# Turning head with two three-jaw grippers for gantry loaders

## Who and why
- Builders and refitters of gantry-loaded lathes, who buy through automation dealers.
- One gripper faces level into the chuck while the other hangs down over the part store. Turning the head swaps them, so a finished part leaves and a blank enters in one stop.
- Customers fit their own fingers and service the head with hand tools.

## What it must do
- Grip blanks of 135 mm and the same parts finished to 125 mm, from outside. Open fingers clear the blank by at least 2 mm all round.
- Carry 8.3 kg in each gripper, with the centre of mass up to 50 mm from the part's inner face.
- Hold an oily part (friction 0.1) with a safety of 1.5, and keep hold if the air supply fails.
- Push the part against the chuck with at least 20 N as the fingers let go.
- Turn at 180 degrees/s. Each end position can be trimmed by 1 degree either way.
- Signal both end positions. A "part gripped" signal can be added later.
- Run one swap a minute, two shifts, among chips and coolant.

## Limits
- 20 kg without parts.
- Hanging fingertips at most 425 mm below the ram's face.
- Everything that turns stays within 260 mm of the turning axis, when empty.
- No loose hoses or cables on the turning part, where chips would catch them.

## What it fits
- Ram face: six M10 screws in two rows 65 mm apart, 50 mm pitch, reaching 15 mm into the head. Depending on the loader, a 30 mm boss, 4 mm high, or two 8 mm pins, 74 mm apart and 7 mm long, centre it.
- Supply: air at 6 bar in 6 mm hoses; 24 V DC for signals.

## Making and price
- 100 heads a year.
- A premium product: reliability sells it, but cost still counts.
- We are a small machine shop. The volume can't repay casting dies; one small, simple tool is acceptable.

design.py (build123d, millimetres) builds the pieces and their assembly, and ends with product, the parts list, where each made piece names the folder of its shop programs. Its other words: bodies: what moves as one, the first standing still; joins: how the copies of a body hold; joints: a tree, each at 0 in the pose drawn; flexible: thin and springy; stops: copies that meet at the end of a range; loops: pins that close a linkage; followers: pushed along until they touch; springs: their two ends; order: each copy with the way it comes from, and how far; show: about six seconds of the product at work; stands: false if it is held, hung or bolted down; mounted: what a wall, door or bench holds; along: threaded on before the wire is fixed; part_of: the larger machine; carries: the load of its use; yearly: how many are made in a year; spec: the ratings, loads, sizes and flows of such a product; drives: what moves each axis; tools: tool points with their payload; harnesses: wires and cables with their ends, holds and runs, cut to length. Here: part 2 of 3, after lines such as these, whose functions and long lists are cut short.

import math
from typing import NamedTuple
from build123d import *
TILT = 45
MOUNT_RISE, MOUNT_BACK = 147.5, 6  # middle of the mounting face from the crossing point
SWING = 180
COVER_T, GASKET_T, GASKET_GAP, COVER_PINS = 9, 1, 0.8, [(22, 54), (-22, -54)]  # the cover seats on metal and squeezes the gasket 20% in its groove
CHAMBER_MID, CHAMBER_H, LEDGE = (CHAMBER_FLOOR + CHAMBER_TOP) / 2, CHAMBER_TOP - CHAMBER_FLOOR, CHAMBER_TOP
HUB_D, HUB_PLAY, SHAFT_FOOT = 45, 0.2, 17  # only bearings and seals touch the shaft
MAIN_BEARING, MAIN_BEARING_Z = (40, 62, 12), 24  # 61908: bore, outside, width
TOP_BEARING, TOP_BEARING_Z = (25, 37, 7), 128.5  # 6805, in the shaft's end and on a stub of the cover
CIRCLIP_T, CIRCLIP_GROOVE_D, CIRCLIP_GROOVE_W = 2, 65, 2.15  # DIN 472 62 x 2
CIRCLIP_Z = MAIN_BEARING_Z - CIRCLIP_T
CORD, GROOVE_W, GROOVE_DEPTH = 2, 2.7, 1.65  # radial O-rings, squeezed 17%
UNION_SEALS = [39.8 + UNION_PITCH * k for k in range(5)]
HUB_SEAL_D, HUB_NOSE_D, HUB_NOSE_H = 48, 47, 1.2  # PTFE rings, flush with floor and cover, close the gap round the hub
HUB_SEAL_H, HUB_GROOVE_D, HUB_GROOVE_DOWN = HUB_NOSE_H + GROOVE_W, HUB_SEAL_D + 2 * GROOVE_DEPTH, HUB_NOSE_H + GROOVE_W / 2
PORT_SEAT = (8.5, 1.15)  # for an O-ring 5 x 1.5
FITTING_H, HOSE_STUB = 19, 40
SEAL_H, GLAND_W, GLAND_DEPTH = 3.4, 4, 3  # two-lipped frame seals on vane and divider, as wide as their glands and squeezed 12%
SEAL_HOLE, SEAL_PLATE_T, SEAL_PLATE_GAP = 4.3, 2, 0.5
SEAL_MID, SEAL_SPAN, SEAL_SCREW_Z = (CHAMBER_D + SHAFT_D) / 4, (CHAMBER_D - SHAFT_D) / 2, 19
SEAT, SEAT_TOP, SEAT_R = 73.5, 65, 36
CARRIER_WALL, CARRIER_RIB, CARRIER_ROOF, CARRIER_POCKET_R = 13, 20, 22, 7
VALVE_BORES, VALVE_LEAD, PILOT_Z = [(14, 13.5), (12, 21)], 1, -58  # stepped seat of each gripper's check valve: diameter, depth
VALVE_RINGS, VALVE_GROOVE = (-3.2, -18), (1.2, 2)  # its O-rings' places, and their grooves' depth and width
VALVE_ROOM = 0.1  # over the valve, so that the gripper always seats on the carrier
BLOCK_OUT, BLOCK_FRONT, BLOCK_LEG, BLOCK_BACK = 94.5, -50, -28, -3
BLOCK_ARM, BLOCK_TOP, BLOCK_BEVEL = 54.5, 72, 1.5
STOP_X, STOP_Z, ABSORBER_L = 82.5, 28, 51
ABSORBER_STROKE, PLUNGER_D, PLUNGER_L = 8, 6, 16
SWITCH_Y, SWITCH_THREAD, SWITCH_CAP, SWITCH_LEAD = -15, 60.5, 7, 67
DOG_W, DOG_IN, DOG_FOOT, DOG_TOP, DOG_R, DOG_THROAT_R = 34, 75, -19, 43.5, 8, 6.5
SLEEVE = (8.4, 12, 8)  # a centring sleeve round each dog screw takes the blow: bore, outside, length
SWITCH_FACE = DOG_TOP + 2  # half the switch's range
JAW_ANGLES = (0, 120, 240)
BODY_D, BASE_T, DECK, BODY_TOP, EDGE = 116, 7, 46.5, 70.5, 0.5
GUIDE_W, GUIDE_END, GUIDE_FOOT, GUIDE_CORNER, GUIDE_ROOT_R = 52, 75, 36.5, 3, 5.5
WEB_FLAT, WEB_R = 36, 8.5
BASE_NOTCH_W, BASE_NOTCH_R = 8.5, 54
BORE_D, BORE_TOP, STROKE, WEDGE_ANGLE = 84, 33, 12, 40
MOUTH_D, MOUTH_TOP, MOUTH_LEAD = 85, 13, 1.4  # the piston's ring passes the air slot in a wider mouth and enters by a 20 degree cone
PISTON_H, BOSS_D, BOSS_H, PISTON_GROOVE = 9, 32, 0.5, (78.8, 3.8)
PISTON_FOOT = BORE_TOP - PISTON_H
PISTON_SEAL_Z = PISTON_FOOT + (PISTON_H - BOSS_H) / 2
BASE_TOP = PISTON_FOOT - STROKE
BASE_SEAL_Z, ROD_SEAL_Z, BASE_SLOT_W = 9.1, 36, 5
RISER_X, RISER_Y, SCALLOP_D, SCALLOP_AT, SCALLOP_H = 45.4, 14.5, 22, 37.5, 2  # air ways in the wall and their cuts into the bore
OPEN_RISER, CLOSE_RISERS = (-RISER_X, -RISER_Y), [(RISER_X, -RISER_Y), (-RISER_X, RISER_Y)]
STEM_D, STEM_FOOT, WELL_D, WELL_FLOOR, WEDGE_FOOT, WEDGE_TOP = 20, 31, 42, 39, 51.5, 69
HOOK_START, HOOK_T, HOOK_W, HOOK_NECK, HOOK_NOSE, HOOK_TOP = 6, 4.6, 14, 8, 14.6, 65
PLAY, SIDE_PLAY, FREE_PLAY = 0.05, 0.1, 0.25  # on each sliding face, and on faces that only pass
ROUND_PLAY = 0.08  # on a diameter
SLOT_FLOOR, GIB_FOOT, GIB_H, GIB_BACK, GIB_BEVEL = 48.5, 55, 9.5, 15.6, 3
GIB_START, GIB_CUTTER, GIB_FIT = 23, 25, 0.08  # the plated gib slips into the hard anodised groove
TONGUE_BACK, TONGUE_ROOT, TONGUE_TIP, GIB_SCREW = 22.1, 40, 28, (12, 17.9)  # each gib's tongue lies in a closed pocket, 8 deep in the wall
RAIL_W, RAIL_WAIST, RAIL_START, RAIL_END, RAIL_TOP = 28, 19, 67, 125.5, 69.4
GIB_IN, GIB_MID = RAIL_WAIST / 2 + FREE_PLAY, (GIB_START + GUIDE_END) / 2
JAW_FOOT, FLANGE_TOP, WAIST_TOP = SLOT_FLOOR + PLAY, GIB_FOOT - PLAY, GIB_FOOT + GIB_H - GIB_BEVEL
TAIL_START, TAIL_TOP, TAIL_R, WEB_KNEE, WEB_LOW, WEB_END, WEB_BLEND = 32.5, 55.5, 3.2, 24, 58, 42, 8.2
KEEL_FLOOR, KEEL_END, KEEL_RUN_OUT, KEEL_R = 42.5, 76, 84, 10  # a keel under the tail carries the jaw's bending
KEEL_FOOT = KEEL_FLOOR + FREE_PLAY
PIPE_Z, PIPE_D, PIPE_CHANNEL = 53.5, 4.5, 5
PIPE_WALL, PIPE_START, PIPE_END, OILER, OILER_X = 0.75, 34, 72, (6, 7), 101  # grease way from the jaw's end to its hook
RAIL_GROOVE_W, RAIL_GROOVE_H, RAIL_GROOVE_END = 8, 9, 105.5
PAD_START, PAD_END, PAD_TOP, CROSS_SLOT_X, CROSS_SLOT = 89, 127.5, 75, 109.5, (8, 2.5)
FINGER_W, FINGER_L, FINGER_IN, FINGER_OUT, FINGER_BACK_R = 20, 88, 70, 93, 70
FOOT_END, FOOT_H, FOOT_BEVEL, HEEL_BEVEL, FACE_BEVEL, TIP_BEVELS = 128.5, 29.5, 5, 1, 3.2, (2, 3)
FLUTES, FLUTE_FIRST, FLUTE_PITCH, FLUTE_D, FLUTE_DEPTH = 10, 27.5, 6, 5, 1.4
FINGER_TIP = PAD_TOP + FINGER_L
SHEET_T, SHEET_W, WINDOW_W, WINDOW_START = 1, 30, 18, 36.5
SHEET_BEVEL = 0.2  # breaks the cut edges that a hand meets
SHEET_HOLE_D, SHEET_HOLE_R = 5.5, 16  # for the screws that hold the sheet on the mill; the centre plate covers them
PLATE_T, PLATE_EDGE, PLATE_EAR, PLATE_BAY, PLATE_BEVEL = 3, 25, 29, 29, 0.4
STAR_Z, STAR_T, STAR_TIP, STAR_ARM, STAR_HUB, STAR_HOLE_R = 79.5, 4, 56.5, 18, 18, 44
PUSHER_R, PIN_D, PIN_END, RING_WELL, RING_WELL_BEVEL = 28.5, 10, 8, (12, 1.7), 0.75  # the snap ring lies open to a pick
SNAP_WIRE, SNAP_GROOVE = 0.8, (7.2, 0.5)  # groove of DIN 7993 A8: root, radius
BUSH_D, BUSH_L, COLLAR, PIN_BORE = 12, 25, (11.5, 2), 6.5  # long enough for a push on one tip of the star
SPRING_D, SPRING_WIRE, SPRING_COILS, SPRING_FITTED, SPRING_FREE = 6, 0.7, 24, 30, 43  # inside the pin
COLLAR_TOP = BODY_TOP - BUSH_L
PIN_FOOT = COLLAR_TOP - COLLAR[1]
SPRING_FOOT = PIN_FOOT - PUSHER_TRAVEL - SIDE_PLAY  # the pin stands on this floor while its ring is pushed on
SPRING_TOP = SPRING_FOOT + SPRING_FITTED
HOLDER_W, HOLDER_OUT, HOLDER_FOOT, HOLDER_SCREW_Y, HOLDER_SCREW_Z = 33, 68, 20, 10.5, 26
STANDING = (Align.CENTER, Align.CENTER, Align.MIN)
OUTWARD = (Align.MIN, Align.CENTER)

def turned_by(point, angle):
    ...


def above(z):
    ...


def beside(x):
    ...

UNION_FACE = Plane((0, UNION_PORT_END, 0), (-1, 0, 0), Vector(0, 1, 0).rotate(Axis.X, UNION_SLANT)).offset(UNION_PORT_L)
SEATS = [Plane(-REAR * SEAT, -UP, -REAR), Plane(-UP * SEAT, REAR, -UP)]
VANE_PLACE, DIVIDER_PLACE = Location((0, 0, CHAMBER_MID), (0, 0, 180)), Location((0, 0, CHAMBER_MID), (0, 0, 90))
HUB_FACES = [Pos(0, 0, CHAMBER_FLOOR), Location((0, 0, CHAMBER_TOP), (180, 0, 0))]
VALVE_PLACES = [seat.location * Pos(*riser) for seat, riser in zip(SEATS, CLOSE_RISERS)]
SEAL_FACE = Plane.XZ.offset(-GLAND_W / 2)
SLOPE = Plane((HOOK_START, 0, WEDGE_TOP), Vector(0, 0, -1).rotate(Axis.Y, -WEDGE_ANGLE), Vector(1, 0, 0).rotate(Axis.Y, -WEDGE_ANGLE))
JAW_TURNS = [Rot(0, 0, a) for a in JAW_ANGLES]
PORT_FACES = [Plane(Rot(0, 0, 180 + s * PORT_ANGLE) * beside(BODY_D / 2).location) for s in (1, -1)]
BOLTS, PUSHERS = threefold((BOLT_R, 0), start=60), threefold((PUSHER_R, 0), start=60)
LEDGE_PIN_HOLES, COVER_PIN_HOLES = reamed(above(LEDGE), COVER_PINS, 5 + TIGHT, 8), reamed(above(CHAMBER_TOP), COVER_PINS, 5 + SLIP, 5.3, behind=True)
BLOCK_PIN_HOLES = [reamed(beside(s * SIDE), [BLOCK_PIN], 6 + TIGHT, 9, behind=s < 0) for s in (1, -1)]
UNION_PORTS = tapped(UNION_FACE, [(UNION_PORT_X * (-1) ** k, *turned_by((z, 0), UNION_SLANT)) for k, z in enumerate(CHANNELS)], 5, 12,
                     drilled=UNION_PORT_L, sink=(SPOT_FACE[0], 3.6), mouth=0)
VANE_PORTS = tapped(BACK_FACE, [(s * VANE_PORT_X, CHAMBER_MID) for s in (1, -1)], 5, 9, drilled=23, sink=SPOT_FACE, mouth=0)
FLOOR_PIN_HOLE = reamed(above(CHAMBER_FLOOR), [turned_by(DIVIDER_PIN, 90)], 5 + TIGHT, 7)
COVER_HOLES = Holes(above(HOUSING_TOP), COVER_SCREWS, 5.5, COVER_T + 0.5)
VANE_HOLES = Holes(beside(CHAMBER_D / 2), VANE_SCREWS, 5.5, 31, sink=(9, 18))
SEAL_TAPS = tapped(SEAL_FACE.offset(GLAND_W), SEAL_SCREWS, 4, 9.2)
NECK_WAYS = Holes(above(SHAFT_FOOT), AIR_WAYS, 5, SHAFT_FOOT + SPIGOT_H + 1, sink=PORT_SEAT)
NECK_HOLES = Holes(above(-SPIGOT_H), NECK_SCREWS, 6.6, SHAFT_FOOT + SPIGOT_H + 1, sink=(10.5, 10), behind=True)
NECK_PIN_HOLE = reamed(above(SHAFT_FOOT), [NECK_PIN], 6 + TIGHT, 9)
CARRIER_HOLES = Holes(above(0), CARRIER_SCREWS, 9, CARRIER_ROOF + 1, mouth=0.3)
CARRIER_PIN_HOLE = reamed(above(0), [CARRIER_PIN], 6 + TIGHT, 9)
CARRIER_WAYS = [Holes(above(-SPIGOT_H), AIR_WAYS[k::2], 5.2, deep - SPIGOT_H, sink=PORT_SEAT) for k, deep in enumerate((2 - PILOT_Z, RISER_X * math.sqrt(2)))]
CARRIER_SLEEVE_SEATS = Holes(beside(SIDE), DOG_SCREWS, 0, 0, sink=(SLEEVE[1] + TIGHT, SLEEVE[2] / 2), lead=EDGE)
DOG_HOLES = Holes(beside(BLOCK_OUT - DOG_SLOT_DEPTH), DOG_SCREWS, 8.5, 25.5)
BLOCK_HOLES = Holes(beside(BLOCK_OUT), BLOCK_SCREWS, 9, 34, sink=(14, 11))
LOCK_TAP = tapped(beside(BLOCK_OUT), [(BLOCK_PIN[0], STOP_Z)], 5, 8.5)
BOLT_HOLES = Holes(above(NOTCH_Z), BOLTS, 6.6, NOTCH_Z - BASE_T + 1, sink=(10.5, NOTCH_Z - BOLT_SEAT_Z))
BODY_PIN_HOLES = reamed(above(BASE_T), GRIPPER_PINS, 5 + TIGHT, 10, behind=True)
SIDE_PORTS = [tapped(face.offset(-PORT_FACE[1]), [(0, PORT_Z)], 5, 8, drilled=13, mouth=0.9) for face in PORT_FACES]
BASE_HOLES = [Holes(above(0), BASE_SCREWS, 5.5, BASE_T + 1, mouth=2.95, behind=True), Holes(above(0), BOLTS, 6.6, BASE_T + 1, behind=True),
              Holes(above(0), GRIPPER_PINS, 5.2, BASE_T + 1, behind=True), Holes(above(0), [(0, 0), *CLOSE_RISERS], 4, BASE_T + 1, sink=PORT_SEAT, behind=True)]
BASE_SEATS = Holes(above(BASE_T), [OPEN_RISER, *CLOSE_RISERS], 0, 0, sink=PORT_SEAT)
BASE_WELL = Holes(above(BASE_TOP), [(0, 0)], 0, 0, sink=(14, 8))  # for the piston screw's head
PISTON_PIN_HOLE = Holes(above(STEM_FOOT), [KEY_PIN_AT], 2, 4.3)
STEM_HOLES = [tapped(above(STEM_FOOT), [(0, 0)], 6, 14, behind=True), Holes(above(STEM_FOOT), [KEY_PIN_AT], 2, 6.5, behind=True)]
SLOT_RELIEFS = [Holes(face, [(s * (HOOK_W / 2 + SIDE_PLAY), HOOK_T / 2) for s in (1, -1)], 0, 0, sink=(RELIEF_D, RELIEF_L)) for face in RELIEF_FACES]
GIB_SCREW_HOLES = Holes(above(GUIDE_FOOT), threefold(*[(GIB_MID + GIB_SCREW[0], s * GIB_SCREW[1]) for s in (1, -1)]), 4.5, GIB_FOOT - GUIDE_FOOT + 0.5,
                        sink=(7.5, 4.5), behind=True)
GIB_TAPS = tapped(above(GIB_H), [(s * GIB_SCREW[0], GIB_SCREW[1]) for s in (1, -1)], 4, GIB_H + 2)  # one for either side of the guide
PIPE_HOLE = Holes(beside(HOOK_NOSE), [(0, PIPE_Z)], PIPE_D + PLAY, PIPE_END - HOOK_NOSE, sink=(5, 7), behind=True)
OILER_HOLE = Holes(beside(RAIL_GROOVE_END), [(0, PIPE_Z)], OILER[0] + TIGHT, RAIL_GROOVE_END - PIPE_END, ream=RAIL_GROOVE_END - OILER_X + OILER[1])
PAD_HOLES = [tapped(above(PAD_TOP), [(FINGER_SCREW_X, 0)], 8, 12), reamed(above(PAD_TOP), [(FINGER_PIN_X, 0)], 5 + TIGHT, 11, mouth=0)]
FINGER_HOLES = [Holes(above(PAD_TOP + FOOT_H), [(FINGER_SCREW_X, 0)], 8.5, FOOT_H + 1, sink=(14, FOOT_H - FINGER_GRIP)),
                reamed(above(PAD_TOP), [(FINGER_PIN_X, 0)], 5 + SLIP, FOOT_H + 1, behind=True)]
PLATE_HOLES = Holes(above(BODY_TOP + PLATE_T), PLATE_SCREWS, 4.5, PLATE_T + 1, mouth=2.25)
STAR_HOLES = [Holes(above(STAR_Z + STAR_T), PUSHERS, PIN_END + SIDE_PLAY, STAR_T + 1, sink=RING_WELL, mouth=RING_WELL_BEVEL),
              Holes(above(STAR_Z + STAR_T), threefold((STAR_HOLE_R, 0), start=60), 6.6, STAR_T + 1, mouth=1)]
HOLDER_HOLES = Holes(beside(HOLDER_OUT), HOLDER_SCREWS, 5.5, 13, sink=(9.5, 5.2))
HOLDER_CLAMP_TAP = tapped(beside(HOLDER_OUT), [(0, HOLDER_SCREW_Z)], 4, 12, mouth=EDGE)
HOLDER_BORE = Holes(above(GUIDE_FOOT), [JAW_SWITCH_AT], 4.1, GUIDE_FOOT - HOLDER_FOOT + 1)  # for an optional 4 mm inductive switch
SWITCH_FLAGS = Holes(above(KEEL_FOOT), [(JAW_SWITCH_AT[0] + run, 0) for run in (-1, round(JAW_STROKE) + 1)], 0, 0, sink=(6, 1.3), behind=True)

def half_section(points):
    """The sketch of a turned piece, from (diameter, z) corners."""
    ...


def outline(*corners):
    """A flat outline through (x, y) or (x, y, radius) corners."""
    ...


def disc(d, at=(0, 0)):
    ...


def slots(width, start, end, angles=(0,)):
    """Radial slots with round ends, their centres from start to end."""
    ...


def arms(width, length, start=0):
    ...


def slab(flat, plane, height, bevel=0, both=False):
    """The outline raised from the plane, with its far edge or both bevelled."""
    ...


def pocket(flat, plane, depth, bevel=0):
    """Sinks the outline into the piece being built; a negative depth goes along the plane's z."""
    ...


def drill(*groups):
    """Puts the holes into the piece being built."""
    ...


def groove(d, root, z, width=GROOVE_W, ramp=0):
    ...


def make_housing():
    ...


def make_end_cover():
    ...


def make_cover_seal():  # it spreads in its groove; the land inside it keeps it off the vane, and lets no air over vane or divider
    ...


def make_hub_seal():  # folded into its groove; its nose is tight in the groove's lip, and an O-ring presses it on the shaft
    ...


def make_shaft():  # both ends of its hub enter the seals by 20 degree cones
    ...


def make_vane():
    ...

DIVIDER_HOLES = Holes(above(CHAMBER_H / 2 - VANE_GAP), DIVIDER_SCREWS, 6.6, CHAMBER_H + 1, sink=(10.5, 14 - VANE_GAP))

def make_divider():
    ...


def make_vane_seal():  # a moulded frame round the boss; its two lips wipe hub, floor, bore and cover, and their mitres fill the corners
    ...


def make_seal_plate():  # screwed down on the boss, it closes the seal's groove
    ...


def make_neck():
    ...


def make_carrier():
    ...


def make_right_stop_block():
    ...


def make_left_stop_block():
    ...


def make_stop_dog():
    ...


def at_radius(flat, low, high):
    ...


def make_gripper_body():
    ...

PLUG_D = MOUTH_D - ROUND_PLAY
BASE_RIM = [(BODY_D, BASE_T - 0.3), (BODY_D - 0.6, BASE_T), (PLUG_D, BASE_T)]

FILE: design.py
BASE_UPPER = [(PLUG_D, BASE_TOP - BOSS_H - 0.3), (PLUG_D - 0.6, BASE_TOP - BOSS_H), (BOSS_D, BASE_TOP - BOSS_H), (BOSS_D, BASE_TOP)]


def base_notches():
    return slots(BASE_NOTCH_W, BASE_NOTCH_R, BODY_D / 2 + BASE_NOTCH_W, JAW_ANGLES)


def base_air_slot():
    return slots(BASE_SLOT_W, -BOSS_D / 2 - 2, BOSS_D / 2 + 2)


def make_gripper_base():
    with BuildPart() as base:
        revolve(half_section([(0, 0), (BODY_D, 0), *BASE_RIM, *groove(PLUG_D, MOUTH_D - 2 * GROOVE_DEPTH, BASE_SEAL_Z), *BASE_UPPER, (0, BASE_TOP)]), Axis.Z)
        pocket(base_notches(), above(BASE_T), BASE_T)
        pocket(base_air_slot(), above(BASE_TOP), BASE_SLOT_W / 2)  # lets air under the seated piston
        drill(*BASE_HOLES, BASE_SEATS, BASE_WELL)
    return base.part


PISTON_D = BORE_D - 0.15
PISTON_UPPER = [(PISTON_D, BORE_TOP - BOSS_H - EDGE), (PISTON_D - 2 * EDGE, BORE_TOP - BOSS_H), (BOSS_D, BORE_TOP - BOSS_H), (BOSS_D, BORE_TOP)]
PISTON_BORE = [(STEM_D + 0.6, BORE_TOP), (STEM_D, BORE_TOP - 0.3), (STEM_D, STEM_FOOT), (6.4, STEM_FOOT)]


def make_piston():
    with BuildPart() as piston:
        revolve(half_section([(PISTON_BORE[-1][0], PISTON_FOOT), (PISTON_D - 2 * EDGE, PISTON_FOOT), (PISTON_D, PISTON_FOOT + EDGE),
                              *groove(PISTON_D, PISTON_GROOVE[0], PISTON_SEAL_Z, PISTON_GROOVE[1]), *PISTON_UPPER, *PISTON_BORE]), Axis.Z)
        drill(PISTON_PIN_HOLE)
    return piston.part


ROD_D, HEAD_D = STEM_D - ROUND_PLAY, WELL_D - ROUND_PLAY
WEDGE_PROFILE = [(ROD_D - 0.9, STEM_FOOT), (ROD_D, STEM_FOOT + 1.1), (ROD_D, WEDGE_FOOT), (HEAD_D - 2 * EDGE, WEDGE_FOOT), (HEAD_D, WEDGE_FOOT + EDGE), (HEAD_D, WEDGE_TOP)]


def make_wedge():
    with BuildPart() as wedge:
        revolve(half_section([(0, STEM_FOOT), *WEDGE_PROFILE, (0, WEDGE_TOP)]), Axis.Z)
        with Locations(*[turn * SLOPE.location for turn in JAW_TURNS]):  # three sloping T-slots
            Box(2 * WELL_D, HOOK_W + 2 * SIDE_PLAY, HOOK_T, align=STANDING, mode=Mode.SUBTRACT)
            Box(2 * WELL_D, HOOK_NECK + 2 * SIDE_PLAY, WELL_D, align=STANDING, mode=Mode.SUBTRACT)
        drill(*SLOT_RELIEFS, *STEM_HOLES)
    return wedge.part


def hook_x(z, lift):
    """Where the plane that lies lift over the T-slot's floor passes the height z."""
    angle = math.radians(WEDGE_ANGLE)
    return HOOK_START + (WEDGE_TOP - z) * math.tan(angle) + lift / math.cos(angle)


def hook_nose(foot, play):
    """The hook's nose and its back, down to the height foot."""
    heel = hook_x(foot, play)
    return [(HOOK_NOSE, HOOK_TOP), (HOOK_NOSE, foot + (heel - HOOK_NOSE) / math.tan(math.radians(WEDGE_ANGLE))), (heel, foot)]


def hook_side(play=SIDE_PLAY):
    return outline(*hook_nose(JAW_FOOT, play), *[(hook_x(z, HOOK_T - play), z) for z in (JAW_FOOT, HOOK_TOP)])


def web_side(play=SIDE_PLAY):
    return outline(*hook_nose(KEEL_FOOT, play), (WEB_END, KEEL_FOOT), (WEB_END, TAIL_TOP), (WEB_END - TAIL_R, TAIL_TOP, WEB_BLEND),
                   (TAIL_START + 2, WEB_LOW), (WEB_KNEE + HOOK_TOP - WEB_LOW, WEB_LOW, WEB_BLEND), (WEB_KNEE, HOOK_TOP))


def keel_side():
    return outline((TAIL_START, KEEL_FOOT), (KEEL_END, KEEL_FOOT), (KEEL_RUN_OUT, JAW_FOOT, KEEL_R), (PAD_START, JAW_FOOT), (PAD_START, PIPE_Z), (TAIL_START, PIPE_Z))


CHANNEL_ENDS = (WEB_END - PIPE_CHANNEL / 2, RAIL_START - PIPE_CHANNEL / 2 - 0.2)


def rail_groove():
    return slots(RAIL_GROOVE_W, RAIL_GROOVE_END, RAIL_END + RAIL_GROOVE_W)


def make_base_jaw():  # hook, guide rail and finger pad in one piece
    flange, waist = RAIL_W / 2, RAIL_WAIST / 2
    half = [(flange, JAW_FOOT), (flange, FLANGE_TOP), (waist, FLANGE_TOP), (waist, WAIST_TOP), (flange, WAIST_TOP + flange - waist), (flange, RAIL_TOP)]
    with BuildPart() as jaw:
        add(slab(outline(*half, *[(-y, z) for y, z in half[::-1]]), beside(TAIL_START), RAIL_END - TAIL_START))
        # The lower flange runs on under the gibs as a tail, with the keel below it and the hook on a web
        pocket(outline((0, TAIL_TOP), (RAIL_START, TAIL_TOP, TAIL_R), (RAIL_START, PAD_TOP), (0, PAD_TOP)), Plane.XZ.offset(RAIL_W), 2 * RAIL_W)
        for side, width in ((keel_side(), HOOK_W), (web_side(), HOOK_NECK), (hook_side(), HOOK_W)):
            extrude(Plane.XZ * side, amount=width / 2, both=True)
        with Locations(((PAD_START + PAD_END) / 2, 0, RAIL_TOP)):
            Box(PAD_END - PAD_START, FINGER_W, PAD_TOP - RAIL_TOP, align=STANDING)
        with Locations((CROSS_SLOT_X, 0, PAD_TOP - CROSS_SLOT[1])):
            Box(CROSS_SLOT[0], RAIL_W, CROSS_SLOT[1], align=STANDING, mode=Mode.SUBTRACT)
        pocket(rail_groove(), above(JAW_FOOT), -RAIL_GROOVE_H)
        pocket(slots(PIPE_CHANNEL, *CHANNEL_ENDS), above(RAIL_TOP), RAIL_TOP - PIPE_Z + PIPE_CHANNEL / 2)
        drill(PIPE_HOLE, OILER_HOLE, SWITCH_FLAGS, *PAD_HOLES)
    return jaw.part


def make_grease_pipe():
    return make_ring(PIPE_D - 2 * PIPE_WALL, PIPE_D, PIPE_END - PIPE_START)


def gib_plan(face=GIB_IN):
    end, back, tip = GUIDE_END - GIB_MID, GIB_BACK - SIDE_PLAY, TONGUE_BACK - FREE_PLAY
    half = [(end, face), (end, back), (TONGUE_ROOT / 2, back, 3), (TONGUE_TIP / 2, tip, 5)]
    return outline(*half, *[(-x, *rest) for x, *rest in half[::-1]])


def make_gib():
    with BuildPart() as gib:
        add(slab(gib_plan(), Plane.XY, GIB_H - GIB_FIT))
        flank = outline((GIB_IN, GIB_H - GIB_BEVEL), (GIB_IN + GIB_BEVEL, GIB_H), (GIB_IN, GIB_H))
        extrude(Plane.YZ * flank, amount=GIB_MID, both=True, mode=Mode.SUBTRACT)
        drill(GIB_TAPS)
    return gib.part


def finger_back():
    return disc(2 * FINGER_BACK_R, (FINGER_OUT - FINGER_BACK_R, 0))


def make_finger():
    half, instep, shy = FINGER_W / 2, PAD_TOP + FOOT_H, FACE_BEVEL * math.tan(math.radians(30))
    side = [(FINGER_IN, half - FACE_BEVEL), (FINGER_IN + shy, half), (FOOT_END - HEEL_BEVEL, half), (FOOT_END, half - HEEL_BEVEL)]
    plan = outline(*side, *[(x, -y) for x, y in side[::-1]])
    with BuildPart() as finger:
        add(slab(plan, above(PAD_TOP), FINGER_L))
        add(slab(finger_back(), above(PAD_TOP), FINGER_L, TIP_BEVELS[1]), mode=Mode.INTERSECT)
        add(slab(plan, above(PAD_TOP), FOOT_H))
        for x, z, size in ((FOOT_END, instep, -FOOT_BEVEL), (FINGER_IN, FINGER_TIP, TIP_BEVELS[0])):
            pocket(outline((x, z), (x + size, z), (x, z - abs(size))), Plane.XZ.offset(half), FINGER_W)
        with Locations(*[(FINGER_IN + FLUTE_DEPTH - FLUTE_D / 2, 0, PAD_TOP + FLUTE_FIRST + k * FLUTE_PITCH) for k in range(FLUTES)]):
            Cylinder(FLUTE_D / 2, 2 * FINGER_W, rotation=(90, 0, 0), mode=Mode.SUBTRACT)
        drill(*FINGER_HOLES)
    return finger.part


def sheet_outline():
    with BuildSketch() as sheet:
        add(arms(SHEET_W, GUIDE_END))
        with PolarLocations(WINDOW_START, 3):
            Rectangle(GUIDE_END, WINDOW_W, align=OUTWARD, mode=Mode.SUBTRACT)
    return sheet.sketch


def make_guide_cover():
    with BuildPart() as cover:
        add(slab(sheet_outline(), above(BODY_TOP - SHEET_T), SHEET_T, SHEET_BEVEL))
        with BuildSketch(above(BODY_TOP)):
            with PolarLocations(SHEET_HOLE_R, 3):
                Circle(SHEET_HOLE_D / 2)
        extrude(amount=-SHEET_T, mode=Mode.SUBTRACT)
    return cover.part


def plate_outline():
    with BuildSketch() as plate:
        RegularPolygon(PLATE_EAR, 3, major_radius=False, rotation=60)
        RegularPolygon(WEB_FLAT, 3, major_radius=False, mode=Mode.INTERSECT)
        with PolarLocations(PLATE_EDGE, 3):
            Rectangle(PLATE_EAR, PLATE_BAY, align=OUTWARD, mode=Mode.SUBTRACT)
        fillet(plate.vertices(), 1.8)
        with Locations(*PUSHERS):
            Circle(PIN_D / 2 + 0.3, mode=Mode.SUBTRACT)
    return plate.sketch


def make_centre_plate():
    with BuildPart() as plate:
        add(slab(plate_outline(), above(BODY_TOP), PLATE_T, PLATE_BEVEL))
        drill(PLATE_HOLES)
    return plate.part


def star_outline():
    with BuildSketch() as star:
        add(arms(STAR_ARM, STAR_TIP, start=60))
        RegularPolygon(STAR_HUB, 3, major_radius=False, rotation=60)
        fillet(at_radius(star, 0, STAR_HOLE_R), 6)
        fillet(at_radius(star, STAR_HOLE_R, BODY_D), 1.5)
    return star.sketch


def make_pusher_star():
    with BuildPart() as star:
        add(slab(star_outline(), above(STAR_Z), STAR_T, EDGE))
        drill(*STAR_HOLES)
    return star.part


PIN_TOP, PIN_SHANK = STAR_Z + STAR_T, PIN_D - 0.04
SNAP_Z = PIN_TOP - RING_WELL[1] + PLAY + SNAP_WIRE / 2
PIN_LOWER = [(PIN_BORE, SPRING_TOP), (PIN_BORE, PIN_FOOT), (COLLAR[0], PIN_FOOT)]
PIN_MIDDLE = [(COLLAR[0], COLLAR_TOP), (PIN_SHANK, COLLAR_TOP), (PIN_SHANK, STAR_Z)]
PIN_UPPER = [(PIN_END, STAR_Z), (PIN_END, PIN_TOP - EDGE), (PIN_END - 2 * EDGE, PIN_TOP)]


def make_pusher_pin():
    with BuildPart() as pin:
        revolve(half_section([(0, PIN_LOWER[0][1]), *PIN_LOWER, *PIN_MIDDLE, *PIN_UPPER, (0, PIN_TOP)]), Axis.Z)
        with Locations((0, 0, SNAP_Z)):
            Torus(SNAP_GROOVE[0] / 2 + SNAP_GROOVE[1], SNAP_GROOVE[1], mode=Mode.SUBTRACT)
    return pin.part


def make_pusher_spring():
    return make_ring(SPRING_D - 2 * SPRING_WIRE, SPRING_D, SPRING_FITTED)


def holder_plan():
    return outline((0, -HOLDER_W / 2), (HOLDER_OUT, -HOLDER_W / 2, 0.8), (HOLDER_OUT, HOLDER_W / 2, 0.8), (0, HOLDER_W / 2))


def make_switch_holder():
    with BuildPart() as holder:
        add(slab(holder_plan(), above(GUIDE_FOOT - SIDE_PLAY), HOLDER_FOOT - GUIDE_FOOT + SIDE_PLAY, EDGE))
        Cylinder(BODY_D / 2, BODY_TOP, align=STANDING, mode=Mode.SUBTRACT)
        revolve(half_section([(0, GUIDE_FOOT), (BODY_D + 2, GUIDE_FOOT), (BODY_D - 2, GUIDE_FOOT - 2), (0, GUIDE_FOOT - 2)]), Axis.Z, mode=Mode.SUBTRACT)  # clears the body's corner
        drill(HOLDER_HOLES, HOLDER_BORE, HOLDER_CLAMP_TAP)
    return holder.part


# ---- Bought parts
CAP_HEADS = {4: (7, 3), 5: (8.5, 4), 6: (10, 5), 8: (13, 6)}  # ISO 4762: head, key
LOW_HEAD_KEYS = {4: 2.5, 5: 3}


def make_round(points, key=0, key_depth=0):
    """A turned part, with a hexagon socket in its top."""
    with BuildPart() as part:
        revolve(half_section(points), Axis.Z)
        if key:
            with BuildSketch(above(max(z for _, z in points))):
                RegularPolygon(key / 2, 6, major_radius=False)
            extrude(amount=-key_depth, mode=Mode.SUBTRACT)
    return part.part


def shank(d, length):
    return [(0, -length), (d - 1, -length), (d, 0.5 - length)]


def make_cap_screw(d, length):
    head, key = CAP_HEADS[d]
    return make_round([*shank(d, length), (d, 0), (head, 0), (head, 0.9 * d), (0.9 * head, d), (0, d)], key, 0.55 * d)


def make_button_screw(d, length):
    with BuildPart() as screw:
        with BuildSketch(Plane.XZ):
            with BuildLine():
                Polyline((0.42 * d, 0.55 * d), (0, 0.55 * d), *[(x / 2, z) for x, z in shank(d, length)], (d / 2, 0), (0.95 * d, 0), (0.95 * d, 0.08 * d))
                RadiusArc((0.95 * d, 0.08 * d), (0.42 * d, 0.55 * d), -d)
            make_face()
        revolve(axis=Axis.Z)
        with BuildSketch(above(0.55 * d)):
            RegularPolygon(LOW_HEAD_KEYS[d] / 2, 6, major_radius=False)
        extrude(amount=-0.33 * d, mode=Mode.SUBTRACT)
    return screw.part


def make_countersunk_screw(d, length):
    return make_round([*shank(d, length), (d, -0.62 * d), (2.24 * d, 0), (0, 0)], LOW_HEAD_KEYS[d], 0.44 * d)


def make_set_screw(d, length):
    return make_round([*shank(d, length), (d, 0), (0, 0)], d / 2, 0.39 * length)


def make_dowel(d, length):
    return make_round([(0, 0), (d - 1, 0), (d, 0.5), (d, length - 0.5), (d - 1, length), (0, length)])


def make_ring(bore, outside, height):
    return make_round([(bore, 0), (outside, 0), (outside, height), (bore, height)])


def make_o_ring(bore, cord):
    with BuildPart() as ring:
        Torus((bore + cord) / 2, cord / 2)
    return ring.part


def make_bearing_rings(bore, outside, width):  # balls, cage and seals go with the outer ring
    split, c = bore + 0.32 * (outside - bore), 0.4
    return (make_round([(bore, c), (bore + 2 * c, 0), (split, 0), (split, width), (bore + 2 * c, width), (bore, width - c)]),
            make_round([(split + 0.2, 0), (outside - 2 * c, 0), (outside, c), (outside, width - c), (outside - 2 * c, width), (split + 0.2, width)]))


def make_circlip():
    with BuildPart() as clip:
        with BuildSketch():
            Circle(CIRCLIP_GROOVE_D / 2)
            with Locations((0, -1.1)):
                Circle(CIRCLIP_GROOVE_D / 2 - 4.4, mode=Mode.SUBTRACT)
            with Locations((6.6, -27.6), (-6.6, -27.6)):  # lugs for the pliers
                Circle(3)
                Circle(1.25, mode=Mode.SUBTRACT)
            Rectangle(8.1, CIRCLIP_GROOVE_D, align=(Align.CENTER, Align.MAX), mode=Mode.SUBTRACT)
        extrude(amount=CIRCLIP_T)
    return clip.part


def make_snap_ring():
    with BuildPart() as ring:
        Torus(PIN_END / 2, SNAP_WIRE / 2, major_angle=330, align=None)
    return ring.part


def make_nut(flats, height):
    with BuildPart() as nut:
        revolve(half_section([(12, 0), (flats - 0.4, 0), (flats + 4, 1.2), (flats + 4, height - 1.2), (flats - 0.4, height), (12, height)]), Axis.Z)
        with BuildSketch():
            RegularPolygon(flats / 2, 6, major_radius=False)
        extrude(amount=height, mode=Mode.INTERSECT)
    return nut.part


def make_proximity_switch():
    top = SWITCH_THREAD + SWITCH_CAP
    return make_round([(0, 0), (11, 0), (12, 0.5), (12, SWITCH_THREAD), (10.6, SWITCH_THREAD), (10.6, top - 0.3), (10, top),
                       (8.8, top), (8.8, top - 1), (5, top - 1), (5, top), (0, top)])


def make_shock_absorber():
    room = PLUNGER_L + 0.5
    return make_round([(0, room), (PLUNGER_D + 0.1, room), (PLUNGER_D + 0.1, 0), (11, 0), (12, 0.5), (12, ABSORBER_L - 1), (10, ABSORBER_L), (0, ABSORBER_L)], 6, 5)


def make_air_fitting():
    with BuildPart() as fitting:
        revolve(half_section([(2.5, -4), (4, -4), (5, -3.5), (5, 0), (11.8, 0), (11.8, 16), (10.6, 16.5), (7.9, 16.5), (7.9, 17.6), (10, 17.6), (10, FITTING_H), (6.2, FITTING_H), (6.2, 2), (2.5, 2)]), Axis.Z)
        with BuildSketch():
            RegularPolygon(6, 6, major_radius=False)
            Circle(5, mode=Mode.SUBTRACT)
        extrude(amount=4)
    return fitting.part


def make_check_valve():  # air enters at its foot and leaves at its top, the pilot's at its waist; poppet and pilot piston are left out
    (head, _), (foot, length) = VALVE_BORES
    lower, upper = ([(d - 0.1, z - 2), *groove(d - 0.1, d - 2 * VALVE_GROOVE[0], z, VALVE_GROOVE[1]), (d - 0.1, z + 2)] for d, z in zip((foot, head), VALVE_RINGS[::-1]))
    return make_round([(3, -length), (foot - 1, -length), *lower, (10, lower[-1][1]), (10, upper[0][1]), *upper[:-1], (head - 0.1, 0), (3, 0)])


def make_sleeve():
    bore, d, length = SLEEVE
    return make_round([(bore, 0), (d - 0.6, 0), (d, 0.3), (d, length - 0.3), (d - 0.6, length), (bore, length)])


def make_oiler():  # its ball and spring are left out
    d, length = OILER
    return make_round([(0, -2), (4, -2), (4, -length), (d - 0.6, -length), (d, 0.8 - length), (d, 0), (3, 0), (2, -0.5), (0, -0.5)])


def make_bush():
    return make_round([(PIN_D, 0.3), (PIN_D + 0.6, 0), (BUSH_D - 0.4, 0), (BUSH_D, 0.6), (BUSH_D, BUSH_L), (PIN_D, BUSH_L)])


# ---- Places in the product
HEAD = Location((0, -MOUNT_BACK, SEAT + FINGER_TIP), (-TILT, 0, 0))
GRIPPERS = [HEAD * seat.location for seat in SEATS]
JAWS = [gripper * turn for gripper in GRIPPERS for turn in JAW_TURNS]
PADDLES = [HEAD * VANE_PLACE, HEAD * DIVIDER_PLACE]
ABSORBERS = [HEAD * Location((s * STOP_X, -DOG_W / 2, STOP_Z), (90, 0, 0)) for s in (1, -1)]
SWITCHES = [HEAD * Pos(s * STOP_X, SWITCH_Y, SWITCH_FACE) for s in (1, -1)]
FITTINGS = [HEAD * seat for seat in UNION_PORTS.seats() + VANE_PORTS.seats()]
GIBS = [jaw * Location((GIB_MID, 0, GIB_FOOT), (0, 0, angle)) for jaw in JAWS for angle in (0, 180)]
VALVES, HUB_SEALS = [HEAD * place * Pos(0, 0, -VALVE_ROOM) for place in VALVE_PLACES], [HEAD * face for face in HUB_FACES]
PINS = [gripper * Pos(*at) for gripper in GRIPPERS for at in PUSHERS]
RING_SUNK = PORT_SEAT[1] / 2


def each(frames, places, piece):
    return [frame * place * piece for frame in frames for place in places]


def at_height(frames, z, piece):
    return each(frames, [Pos(0, 0, z)], piece)


if __name__ == "__main__":
    main_inner, main_outer = make_bearing_rings(*MAIN_BEARING)
    top_inner, top_outer = make_bearing_rings(*TOP_BEARING)
    port_ring, dowel, plunger = make_o_ring(5, 1.5), make_dowel(6, 16), make_dowel(PLUNGER_D, PLUNGER_L)
    assembly = Compound(children=[
        HEAD * make_housing(),  # Housing-1
        HEAD * make_end_cover(),  # End cover-1

        HEAD * Pos(0, 0, LEDGE - (GASKET_T + GASKET_GAP) / 2) * make_cover_seal(),  # Cover seal-1
        *each([HEAD], LEDGE_PIN_HOLES.places(7), make_dowel(5, 12)),  # Cover dowel
        *each([HEAD], COVER_HOLES.seats(), make_button_screw(5, 20)),  # Cover screw
        HEAD * Pos(0, 0, MAIN_BEARING_Z) * main_outer,  # Main bearing outer ring-1
        HEAD * Pos(0, 0, MAIN_BEARING_Z) * main_inner,  # Main bearing inner ring-1
        HEAD * Pos(0, 0, TOP_BEARING_Z) * top_outer,  # Top bearing outer ring-1
        HEAD * Pos(0, 0, TOP_BEARING_Z) * top_inner,  # Top bearing inner ring-1
        HEAD * Pos(0, 0, CIRCLIP_Z) * make_circlip(),  # Circlip-1
        HEAD * make_shaft(),  # Shaft-1
        *each([HEAD], [Pos(0, 0, z) for z in UNION_SEALS], make_o_ring(HUB_D - 0.5, CORD)),  # Shaft seal
        *at_height(HUB_SEALS, 0, make_hub_seal()),  # Hub seal
        *at_height(HUB_SEALS, -HUB_GROOVE_DOWN, make_o_ring(HUB_SEAL_D, CORD)),  # Hub O-ring
        PADDLES[0] * make_vane(),  # Vane-1
        PADDLES[1] * make_divider(),  # Divider-1
        *each(PADDLES, [SEAL_FACE.offset(GLAND_W / 2).location], make_vane_seal()),  # Vane seal
        *each(PADDLES, [SEAL_TAPS.face.location], make_seal_plate()),  # Seal plate
        *each(PADDLES, SEAL_TAPS.places(-SEAL_PLATE_T), make_button_screw(4, 10)),  # Seal plate screw
        *each(PADDLES[:1], VANE_HOLES.seats(), make_cap_screw(5, 20)),  # Vane screw
        *each(PADDLES[1:], DIVIDER_HOLES.seats(), make_cap_screw(6, 50)),  # Divider screw
        *each([HEAD], FLOOR_PIN_HOLE.places(6), make_dowel(5, 12)),  # Divider dowel
        *at_height(FITTINGS, 0, make_air_fitting()),  # Air fitting
        HEAD * make_neck(),  # Neck-1
        *each([HEAD], NECK_HOLES.seats(), make_cap_screw(6, 20)),  # Neck screw
        HEAD * make_carrier(),  # Carrier-1
        *each([HEAD], [p * Rot(180, 0, 0) for p in CARRIER_HOLES.places(CARRIER_ROOF)], make_cap_screw(8, 35)),  # Carrier screw
        *each([HEAD], [h.places(8)[0] for h in (NECK_PIN_HOLE, CARRIER_PIN_HOLE, *BLOCK_PIN_HOLES)], dowel),  # Dowel
        *each([HEAD], [p for h in (NECK_WAYS, *CARRIER_WAYS) for p in h.places(RING_SUNK)], port_ring),  # Neck O-ring
        *at_height(VALVES, 0, make_check_valve()),  # Check valve
        *at_height(VALVES, VALVE_RINGS[0], make_o_ring(11.5, 1.5)),  # Valve head O-ring
        *at_height(VALVES, VALVE_RINGS[1], make_o_ring(9.5, 1.5)),  # Valve foot O-ring
        HEAD * make_stop_dog(),  # Stop dog-1
        *each([HEAD], CARRIER_SLEEVE_SEATS.seats(), make_sleeve()),  # Dog sleeve
        *each([HEAD], DOG_HOLES.seats(), make_cap_screw(8, 45)),  # Dog screw
        HEAD * make_right_stop_block(),  # Right stop block-1
        HEAD * make_left_stop_block(),  # Left stop block-1
        *each([HEAD], BLOCK_HOLES.seats() + BLOCK_HOLES._replace(face=beside(-BLOCK_OUT), behind=True).seats(), make_cap_screw(8, 35)),  # Block screw
        *at_height(ABSORBERS, 0, make_shock_absorber()),  # Shock absorber
        ABSORBERS[0] * plunger,  # Absorber plunger-1
        ABSORBERS[1] * Pos(0, 0, -ABSORBER_STROKE) * plunger,  # Absorber plunger-2
        *each(ABSORBERS, [Pos(0, 0, -BLOCK_FRONT - DOG_W / 2) * Rot(0, 0, 30)], make_nut(18, 6)),  # Absorber nut
        *each([HEAD], LOCK_TAP.places() + LOCK_TAP._replace(face=beside(-BLOCK_OUT), behind=True).places(), make_set_screw(5, 6)),  # Absorber lock screw
        *at_height(SWITCHES, 0, make_proximity_switch()),  # Proximity switch
        *at_height(SWITCHES, BLOCK_TOP - SWITCH_FACE, make_nut(17, 4)),  # Switch nut
        *at_height(GRIPPERS, 0, make_gripper_body()),  # Gripper body
        *at_height(GRIPPERS, 0, make_gripper_base()),  # Gripper base
        *at_height(GRIPPERS, BASE_SEAL_Z, make_o_ring(81, CORD)),  # Base seal
        *each(GRIPPERS, BASE_HOLES[0].places(0.1), make_countersunk_screw(5, 16)),  # Base screw
        *each(GRIPPERS, BASE_SEATS.places(RING_SUNK), port_ring),  # Riser O-ring
        *each(GRIPPERS, BASE_HOLES[3].places(RING_SUNK), port_ring),  # Seat O-ring
        *each(GRIPPERS, BOLT_HOLES.seats(), make_cap_screw(6, 30)),  # Gripper screw
        *each(GRIPPERS, BODY_PIN_HOLES.places(9), make_dowel(5, 24)),  # Gripper dowel
        *each(GRIPPERS, [h.places(2.5)[0] for h in SIDE_PORTS], make_set_screw(5, 4)),  # Port plug
        *at_height(GRIPPERS, 0, make_piston()),  # Piston
        *at_height(GRIPPERS, PISTON_SEAL_Z, make_o_ring(78.5, 3)),  # Piston seal
        *at_height(GRIPPERS, ROD_SEAL_Z, make_o_ring(20, CORD)),  # Rod seal
        *each(GRIPPERS, PISTON_PIN_HOLE.places(4), make_ring(1.2, 2, 10)),  # Spring pin
        *at_height(GRIPPERS, PISTON_FOOT - 1, make_ring(6.2, 10, 1)),  # Sealing washer
        *each(GRIPPERS, [Location((0, 0, PISTON_FOOT - 1), (180, 0, 0))], make_cap_screw(6, 20)),  # Piston screw
        *at_height(GRIPPERS, 0, make_wedge()),  # Wedge
        *at_height(JAWS, 0, make_base_jaw()),  # Base jaw
        *at_height(GIBS, 0, make_gib()),  # Gib
        *each(GRIPPERS, GIB_SCREW_HOLES.seats(), make_cap_screw(4, 20)),  # Gib screw
        *each(JAWS, PIPE_HOLE.places(PIPE_END - HOOK_NOSE), make_grease_pipe()),  # Grease pipe
        *each(JAWS, OILER_HOLE.places(RAIL_GROOVE_END - OILER_X), make_oiler()),  # Oiler
        *at_height(JAWS, 0, make_finger()),  # Finger
        *each(JAWS, FINGER_HOLES[0].seats(), make_cap_screw(8, 20)),  # Finger screw
        *each(JAWS, PAD_HOLES[1].places(10.5), make_dowel(5, 20)),  # Finger dowel
        *at_height(GRIPPERS, 0, make_guide_cover()),  # Guide cover
        *at_height(GRIPPERS, 0, make_centre_plate()),  # Centre plate
        *each(GRIPPERS, PLATE_HOLES.places(0.02), make_countersunk_screw(4, 10)),  # Plate screw
        *at_height(GRIPPERS, 0, make_pusher_star()),  # Pusher star
        *at_height(PINS, 0, make_pusher_pin()),  # Pusher pin
        *at_height(PINS, SPRING_FOOT, make_pusher_spring()),  # Pusher spring
        *at_height(PINS, COLLAR_TOP, make_bush()),  # Pusher bush
        *at_height(PINS, SNAP_Z, make_snap_ring()),  # Snap ring
        *at_height(JAWS, 0, make_switch_holder()),  # Switch holder
        *each(JAWS, HOLDER_HOLES.seats(), make_cap_screw(5, 12)),  # Holder screw
        *each(JAWS, HOLDER_CLAMP_TAP.places(EDGE), make_set_screw(4, 4)),  # Holder set screw
    ])


# ---- The product
def point(frame, *at):
    return [round(v, 4) for v in (frame * Pos(*at)).position]


def way(frame, *along):
    return [round(v, 6) for v in (frame * Pos(*along)).position - frame.position]


def copies(name, count=1, unit=0):
    """The copies of a piece in one unit (a gripper, a jaw, a side) that has so many of them."""
    return [f"{name}-{unit * count + k + 1}" for k in range(count)]


def put(names, frame, along, travel):
    return {"put": [names] if isinstance(names, str) else names, "from": way(frame, *along), "travel": travel}


X, Y, Z, MINUS_X, MINUS_Y, MINUS_Z = (1, 0, 0), (0, 1, 0), (0, 0, 1), (-1, 0, 0), (0, -1, 0), (0, 0, -1)


def seal_steps(k):
    return [put(copies(name, count, k), PADDLES[k], MINUS_Y, 20) for name, count in (("Vane seal", 1), ("Seal plate", 1), ("Seal plate screw", 2))]


def stop_steps(k):
    out, block = (X, MINUS_X)[k], ("Right stop block-1", "Left stop block-1")[k]
    return [put(f"Dowel-{3 + k}", HEAD, out, 20), put(block, HEAD, out, 50), put(copies("Block screw", 2, k), HEAD, out, 50),
            put([f"Shock absorber-{k + 1}", f"Absorber plunger-{k + 1}"], HEAD, MINUS_Y, 60), put(f"Absorber nut-{k + 1}", HEAD, MINUS_Y, 25),
            put(f"Absorber lock screw-{k + 1}", HEAD, out, 20), put(f"Proximity switch-{k + 1}", HEAD, Z, 40), put(f"Switch nut-{k + 1}", HEAD, Z, 50)]


def swivel_steps():
    return [
        {"put": ["Housing-1"]},
        put("Hub O-ring-1", HEAD, Z, 75), put("Hub seal-1", HEAD, Z, 75), *[put(seal, HEAD, MINUS_Z, 65) for seal in copies("Shaft seal", 5)[::-1]],
        put(["Divider dowel-1", *copies("Cover dowel", 2)], HEAD, Z, 75),
        {"group": "rotor", "steps": [
            {"put": ["Shaft-1"]}, put(["Top bearing outer ring-1", "Top bearing inner ring-1"], HEAD, Z, 15),
            put("Vane-1", PADDLES[0], X, 20), put(copies("Vane screw", 3), PADDLES[0], X, 45), *seal_steps(0)]},
        put("@rotor", HEAD, Z, 130),
        put(["Main bearing outer ring-1", "Main bearing inner ring-1"], HEAD, MINUS_Z, 35), put("Circlip-1", HEAD, MINUS_Z, 25),
        {"group": "divider", "steps": [{"put": ["Divider-1"]}, *seal_steps(1)]},
        put("@divider", HEAD, Z, 70), put(copies("Divider screw", 2), HEAD, Z, 85), put("Cover seal-1", HEAD, Z, 20),
        {"group": "cover", "steps": [{"put": ["End cover-1"]}, put("Hub O-ring-2", HEAD, MINUS_Z, 15), put("Hub seal-2", HEAD, MINUS_Z, 15)]},
        put("@cover", HEAD, Z, 25), put(copies("Cover screw", 8), HEAD, Z, 20),
        {"group": "neck", "steps": [{"put": ["Neck-1"]}, put("Dowel-1", HEAD, Z, 25), put(copies("Neck O-ring", 4), HEAD, Z, 15)]},
        put("@neck", HEAD, MINUS_Z, 25), put(copies("Neck screw", 3), HEAD, MINUS_Z, 45),
        {"group": "carrier", "steps": [
            {"put": ["Carrier-1"]}, put("Dowel-2", HEAD, Z, 20), put(copies("Neck O-ring", 4, 1), HEAD, Z, 15),
            put(copies("Dog sleeve", 2), HEAD, X, 20), put("Stop dog-1", HEAD, X, 20), put(copies("Dog screw", 2), HEAD, X, 60)]},
        put("@carrier", HEAD, MINUS_Z, 55), put(copies("Carrier screw", 4), HEAD, MINUS_Z, 100),
        *stop_steps(0), *stop_steps(1), put(copies("Air fitting", 4), HEAD, UNION_FACE.z_dir, 20), put(copies("Air fitting", 2, 2), HEAD, Y, 20)]


def gripper_steps(g):
    frame, n, jaws = GRIPPERS[g], g + 1, range(3 * g, 3 * g + 3)

    def front(name, count=1, travel=45):
        return put(copies(name, count, g), frame, Z, travel)

    def rear(name, count=1, travel=45):
        return put(copies(name, count, g), frame, MINUS_Z, travel)

    def radial(name, count=1, travel=60):
        return [put(copies(name, count, j), JAWS[j], X, travel) for j in jaws]

    def gib(k):  # down into the slot, then sideways into its pocket
        return {"put": [f"Gib-{k + 1}"], "path": [way(GIBS[k], 0, RAIL_W / 2 - TONGUE_BACK - EDGE, 0), way(frame, 0, 0, 25)]}

    def jaw(j):
        return [{"group": f"jaw {j + 1}", "steps": [{"put": [f"Base jaw-{j + 1}"]}, put(f"Grease pipe-{j + 1}", JAWS[j], X, 100), put(f"Oiler-{j + 1}", JAWS[j], X, 40)]},
                put(f"@jaw {j + 1}", JAWS[j], X, 70)]

    return [
        {"group": f"gripper {n}", "steps": [
            {"put": [f"Gripper body-{n}"]}, rear("Rod seal"), *[gib(k) for k in range(6 * g, 6 * g + 6)], rear("Gib screw", 6, 65),
            *[step for j in jaws for step in jaw(j)],
            # The jaws stand out past their open place until the wedge's slots meet their hooks; pushed home, it draws them in.
            {"group": f"wedge {n}", "steps": [{"put": [f"Wedge-{n}"]}, rear("Spring pin")]},
            {**put(f"@wedge {n}", frame, Z, 50), "aside": {f"{name}-{j + 1}": way(JAWS[j], 8, 0, 0) for j in jaws for name in ("Base jaw", "Grease pipe", "Oiler")}},
            {"group": f"piston {n}", "steps": [{"put": [f"Piston-{n}"]}, front("Piston seal")]},
            put(f"@piston {n}", frame, MINUS_Z, 35), rear("Sealing washer"), rear("Piston screw"),
            {"group": f"base {n}", "steps": [{"put": [f"Gripper base-{n}"]}, front("Base seal"), front("Riser O-ring", 3)]},
            put(f"@base {n}", frame, MINUS_Z, 20), rear("Base screw", 3), rear("Seat O-ring", 3), rear("Gripper dowel", 2),
            *[put(plug, frame, face.z_dir, 20) for plug, face in zip(copies("Port plug", 2, g), PORT_FACES)],
            *radial("Switch holder"), *radial("Holder screw", 2), *radial("Holder set screw"),
            front("Pusher spring", 3), front("Pusher pin", 3), front("Pusher bush", 3), front("Guide cover"), front("Centre plate"),
            front("Plate screw", 6)]},
        {"group": f"valve {n}", "steps": [{"put": [f"Check valve-{n}"]}, front("Valve head O-ring"), rear("Valve foot O-ring")]},
        put(f"@valve {n}", frame, Z, 30),
        put(f"@gripper {n}", frame, Z, 30), front("Gripper screw", 3, 100), front("Pusher star"), front("Snap ring", 3),
        front("Finger dowel", 3), front("Finger", 3), front("Finger screw", 3, 105)]


def gripper_bodies(g):
    n = g + 1
    piston = ["Piston", "Piston seal", "Spring pin", "Sealing washer", "Piston screw", "Wedge"]
    jaw = ["Base jaw", "Grease pipe", "Oiler", "Finger", "Finger screw", "Finger dowel"]
    return {f"piston {n}": [f"{name}-{n}" for name in piston],
            **{f"jaw {j + 1}": [f"{name}-{j + 1}" for name in jaw] for j in range(3 * g, 3 * g + 3)},
            f"pusher {n}": [f"Pusher star-{n}", *[copy for name in ("Pusher pin", "Snap ring") for copy in copies(name, 3, g)]]}


def slide(name, on, moves, frame, at, along, low, high):
    return {"name": name, "type": "slide", "on": on, "moves": moves, "at": point(frame, *at), "axis": way(frame, *along), "range": [low, high]}


def made(name, material, finish, **more):
    return {name: {"folder": name.lower().replace(" ", "_"), "material": material, "finish": finish, **more}}


def thread(male, d, pitch, start, end):
    return [{"male": male, "d": d, "pitch": pitch, "from": [0, 0, start], "to": [0, 0, end]}]


def block_threads(side):
    x = side * STOP_X
    return [{"male": False, "d": 12, "pitch": 1, "from": start, "to": end}
            for start, end in (([x, BLOCK_FRONT, STOP_Z], [x, BLOCK_LEG, STOP_Z]), ([x, SWITCH_Y, BLOCK_TOP], [x, SWITCH_Y, BLOCK_ARM]))]


def switch_lead(k):  # it goes on to the loader's input
    frame, end = SWITCHES[k], SWITCH_THREAD + SWITCH_CAP
    return {"name": f"{('Right', 'Left')[k]} switch lead", "after": f"Switch nut-{k + 1}",
            "ends": {"switch": {"on": f"Proximity switch-{k + 1}", "by": "lead", "at": point(frame, 0, 0, end), "out": way(frame, *Z)},
                     "loader": {"by": "open", "at": point(frame, 0, 0, end + SWITCH_LEAD), "out": way(frame, *MINUS_Z)}},
            "runs": [["switch", SWITCH_LEAD, "loader"]],
            "cables": [{"kind": "3x0.25 yellow PUR sensor cable", "d": 4, "from": "switch", "to": "loader",
                        "cores": [["+24V", "1", "1", "brown", 0.02], ["0V", "3", "3", "blue", 0.02], [f"SWIVEL_{k * SWING}", "4", "4", "black", 0.01]]}]}


def air_hose(k, job):  # it goes on to the loader's valve
    frame = FITTINGS[k]
    return {"name": f"Hose, {job}", "after": f"Air fitting-{k + 1}",
            "ends": {"head": {"on": f"Air fitting-{k + 1}", "by": "fitting", "at": point(frame, 0, 0, FITTING_H), "out": way(frame, *Z)},
                     "loader": {"by": "open", "at": point(frame, 0, 0, FITTING_H + HOSE_STUB), "out": way(frame, *MINUS_Z)}},
            "runs": [["head", HOSE_STUB, "loader"]],
            "cables": [{"kind": "PU hose 6x4", "d": 6, "from": "head", "to": "loader"}]}


AIR_JOBS = ["open gripper 1", "close gripper 1", "open gripper 2", "close gripper 2", "swivel out", "swivel back"]
AIR_ROOMS = [*[point(frame, *at) for frame, riser in zip(GRIPPERS, CLOSE_RISERS) for at in ((0, 0, BASE_T), (riser[0], riser[1] - math.copysign(EDGE, riser[1]), BORE_TOP - SCALLOP_H / 2))],
             *[point(HEAD, *turned_by((SEAL_MID, 0), angle), CHAMBER_MID) for angle in (168, 60)]]
TURNING = {"Shaft": 1, "Main bearing inner ring": 1, "Top bearing outer ring": 1, "Vane": 1, "Vane seal": 1, "Seal plate": 1,
           "Seal plate screw": 2, "Vane screw": 3, "Neck": 1, "Neck screw": 3, "Carrier": 1, "Carrier screw": 4, "Dowel": 2, "Neck O-ring": 8,
           "Check valve": 2, "Valve head O-ring": 2, "Valve foot O-ring": 2, "Stop dog": 1, "Dog sleeve": 2, "Dog screw": 2,
           "Gripper body": 2, "Gripper base": 2, "Base seal": 2, "Base screw": 6, "Riser O-ring": 6, "Seat O-ring": 6,
           "Gripper screw": 6, "Gripper dowel": 4, "Port plug": 4, "Rod seal": 2, "Gib": 12, "Gib screw": 12, "Guide cover": 2, "Centre plate": 2, "Plate screw": 12,
           "Pusher spring": 6, "Pusher bush": 6, "Switch holder": 6, "Holder screw": 12, "Holder set screw": 6}
AL, HARD_AL, STAINLESS = "aluminium 6061-T6", "aluminium 7075-T6", "stainless steel 304"
STEEL, CASE_STEEL = "alloy steel 42CrMo4", "case-hardening steel 16MnCr5"
YELLOW, SILVER, GREEN = "#e6e470 anodised aluminium", "#c4c8e0 anodised aluminium", "#08d008 anodised aluminium"
YELLOW_ZINC, BRASS, GREY, RED = "#e6e470 zinc steel", "#e6e470 brass", "#8f92a3 stainless steel", "#d80808 paint"
# At a friction of 0.1 the fingers hold twice the payload's 81 N and the pressed star's 39 N together.
PAYLOAD_KG, AIR_BAR, PISTON_N, GRIP_N, GRIP_Z = 8.3, 6, 3050, 2450, PAD_TOP + FLUTE_FIRST + (FLUTES - 1) * FLUTE_PITCH / 2
MAIN_BEARING_NAME = "deep groove ball bearing 61908-2RS, 40 x 62 x 12"
ABSORBER_NAME = "hydraulic shock absorber M12x1 with stop collar, 8 mm stroke, 10 J"

product = {
    "name": "Swivel head with two three-jaw grippers",
    "yearly": 100,
    "part_of": "gantry loader for lathes",
    "stands": False,
    "mounted": ["Housing-1"],
    "pieces": {
        **made("Housing", AL, YELLOW), **made("End cover", AL, YELLOW), **made("Neck", AL, YELLOW), **made("Carrier", AL, YELLOW),
        **made("Right stop block", AL, YELLOW, threads=block_threads(1)), **made("Left stop block", AL, YELLOW, threads=block_threads(-1)),
        **made("Stop dog", STEEL, YELLOW_ZINC),
        **made("Shaft", STEEL, "steel"), **made("Vane", AL, "aluminium"), **made("Divider", AL, "aluminium"),
        **made("Vane seal", "rubber NBR", "black rubber"), **made("Seal plate", STAINLESS, "stainless steel"),
        **made("Cover seal", "rubber NBR", "black rubber"), **made("Hub seal", "PTFE", "white plastic", flexible=True),
        **made("Gripper body", HARD_AL, SILVER), **made("Gripper base", AL, SILVER), **made("Switch holder", AL, SILVER),
        **made("Piston", HARD_AL, "aluminium"), **made("Wedge", CASE_STEEL, "nickel"), **made("Base jaw", CASE_STEEL, RED),
        **made("Gib", CASE_STEEL, "#d0d4e8 nickel"), **made("Grease pipe", STAINLESS, GREY), **made("Finger", HARD_AL, GREEN),
        **made("Guide cover", STAINLESS, GREY), **made("Centre plate", STAINLESS, GREY), **made("Pusher star", STAINLESS, GREY),
        **made("Pusher pin", "stainless steel 303", GREY),
        **made("Pusher spring", "spring steel", "steel"),
        "Main bearing outer ring": {"bought": MAIN_BEARING_NAME, "material": "bearing steel", "finish": "ground steel", "grams": 75},
        "Main bearing inner ring": {"bought": MAIN_BEARING_NAME, "material": "bearing steel", "finish": "ground steel", "grams": 40},
        "Top bearing outer ring": {"bought": "BEARING 6805"},
        "Top bearing inner ring": {"bought": "BEARING 6805"},
        "Circlip": {"bought": "bore circlip DIN 472 62 x 2, groove 65 x 2.15", "material": "spring steel", "finish": "blackened spring steel", "grams": 12, "flexible": True},
        "Shock absorber": {"bought": ABSORBER_NAME, "material": "steel", "finish": YELLOW_ZINC, "grams": 32, "threads": thread(True, 12, 1, 0, ABSORBER_L)},
        "Absorber plunger": {"bought": ABSORBER_NAME, "material": "steel", "finish": "chrome", "grams": 3},
        "Absorber nut": {"bought": "ISO4035 M12x1", "finish": YELLOW_ZINC},
        "Proximity switch": {"bought": "inductive proximity switch M12x1, 4 mm, PNP NO, 24 V 200 mA, with lead", "material": "brass", "finish": BRASS,
                             "grams": 30, "threads": thread(True, 12, 1, 0, SWITCH_THREAD)},
        "Switch nut": {"bought": "hex lock nut M12x1, 17 across flats, 4 high", "material": "brass", "finish": BRASS, "grams": 4.5, "threads": thread(False, 12, 1, 0, 4)},
        "Air fitting": {"bought": "push-in pneumatic fitting M5, 6 mm tube, straight, 10 bar", "material": "brass", "finish": "nickel", "grams": 11,
                        "threads": thread(True, 5, 0.8, 0, -4)},
        "Pusher bush": {"bought": "wrapped composite bush 10 x 12 x 25", "material": "mild steel strip with sintered bronze and PTFE lining", "finish": "tin-plated steel", "grams": 6.5},
        "Snap ring": {"bought": "round wire snap ring DIN 7993 A8, on a shaft 8, wire 0.8", "material": "spring steel", "finish": "steel, oiled", "grams": 0.09, "flexible": True},
        "Spring pin": {"bought": "slotted spring pin ISO 8752 2 x 10, heavy duty", "material": "spring steel", "finish": "blackened steel", "grams": 0.16},
        "Sealing washer": {"bought": "copper sealing ring DIN 7603 A 6 x 10 x 1", "material": "copper", "finish": "copper", "grams": 0.4},
        "Check valve": {"bought": "pneumatic pilot-operated check valve, slip-in cartridge 14 x 21, DN 3, soft seat, pilot ratio 3, 10 bar",
                        "material": "brass", "finish": "nickel", "grams": 15},
        "Dog sleeve": {"bought": "hardened centring sleeve for M8, 8.4 x 12 h6 x 8", "material": "steel", "finish": "ground steel", "grams": 3.6},
        "Oiler": {"bought": "press-in ball oiler DIN 3410 F, 6 x 7", "material": "brass", "finish": "brass", "grams": 1.1},
        "Absorber lock screw": {"bought": "ISO4026 M5x6", "material": "brass", "finish": BRASS},
        **{name: {"bought": f"ORING {size}", "material": "rubber NBR"} for name, size in {
            "Shaft seal": "44.5x2", "Hub O-ring": "48x2", "Base seal": "81x2", "Piston seal": "78.5x3", "Rod seal": "20x2",
            "Valve head O-ring": "11.5x1.5", "Valve foot O-ring": "9.5x1.5",
            "Neck O-ring": "5x1.5", "Riser O-ring": "5x1.5", "Seat O-ring": "5x1.5"}.items()},
        "Gib screw": {"bought": "ISO4762 M4x20", "finish": "zinc steel"},
        "Holder screw": {"bought": "ISO4762 M5x12", "finish": "zinc steel"},
        "Holder set screw": {"bought": "ISO4026 M4x4", "finish": "zinc steel"},
        "Plate screw": {"bought": "ISO10642 M4x10", "finish": "zinc steel"},
        "Port plug": {"bought": "ISO4026 M5x4", "finish": "zinc steel"},
        "Cover screw": {"bought": "ISO7380 M5x20", "finish": YELLOW_ZINC},
        "Block screw": {"bought": "ISO4762 M8x35", "finish": YELLOW_ZINC},
        "Dog screw": {"bought": "ISO4762 M8x45", "finish": YELLOW_ZINC},
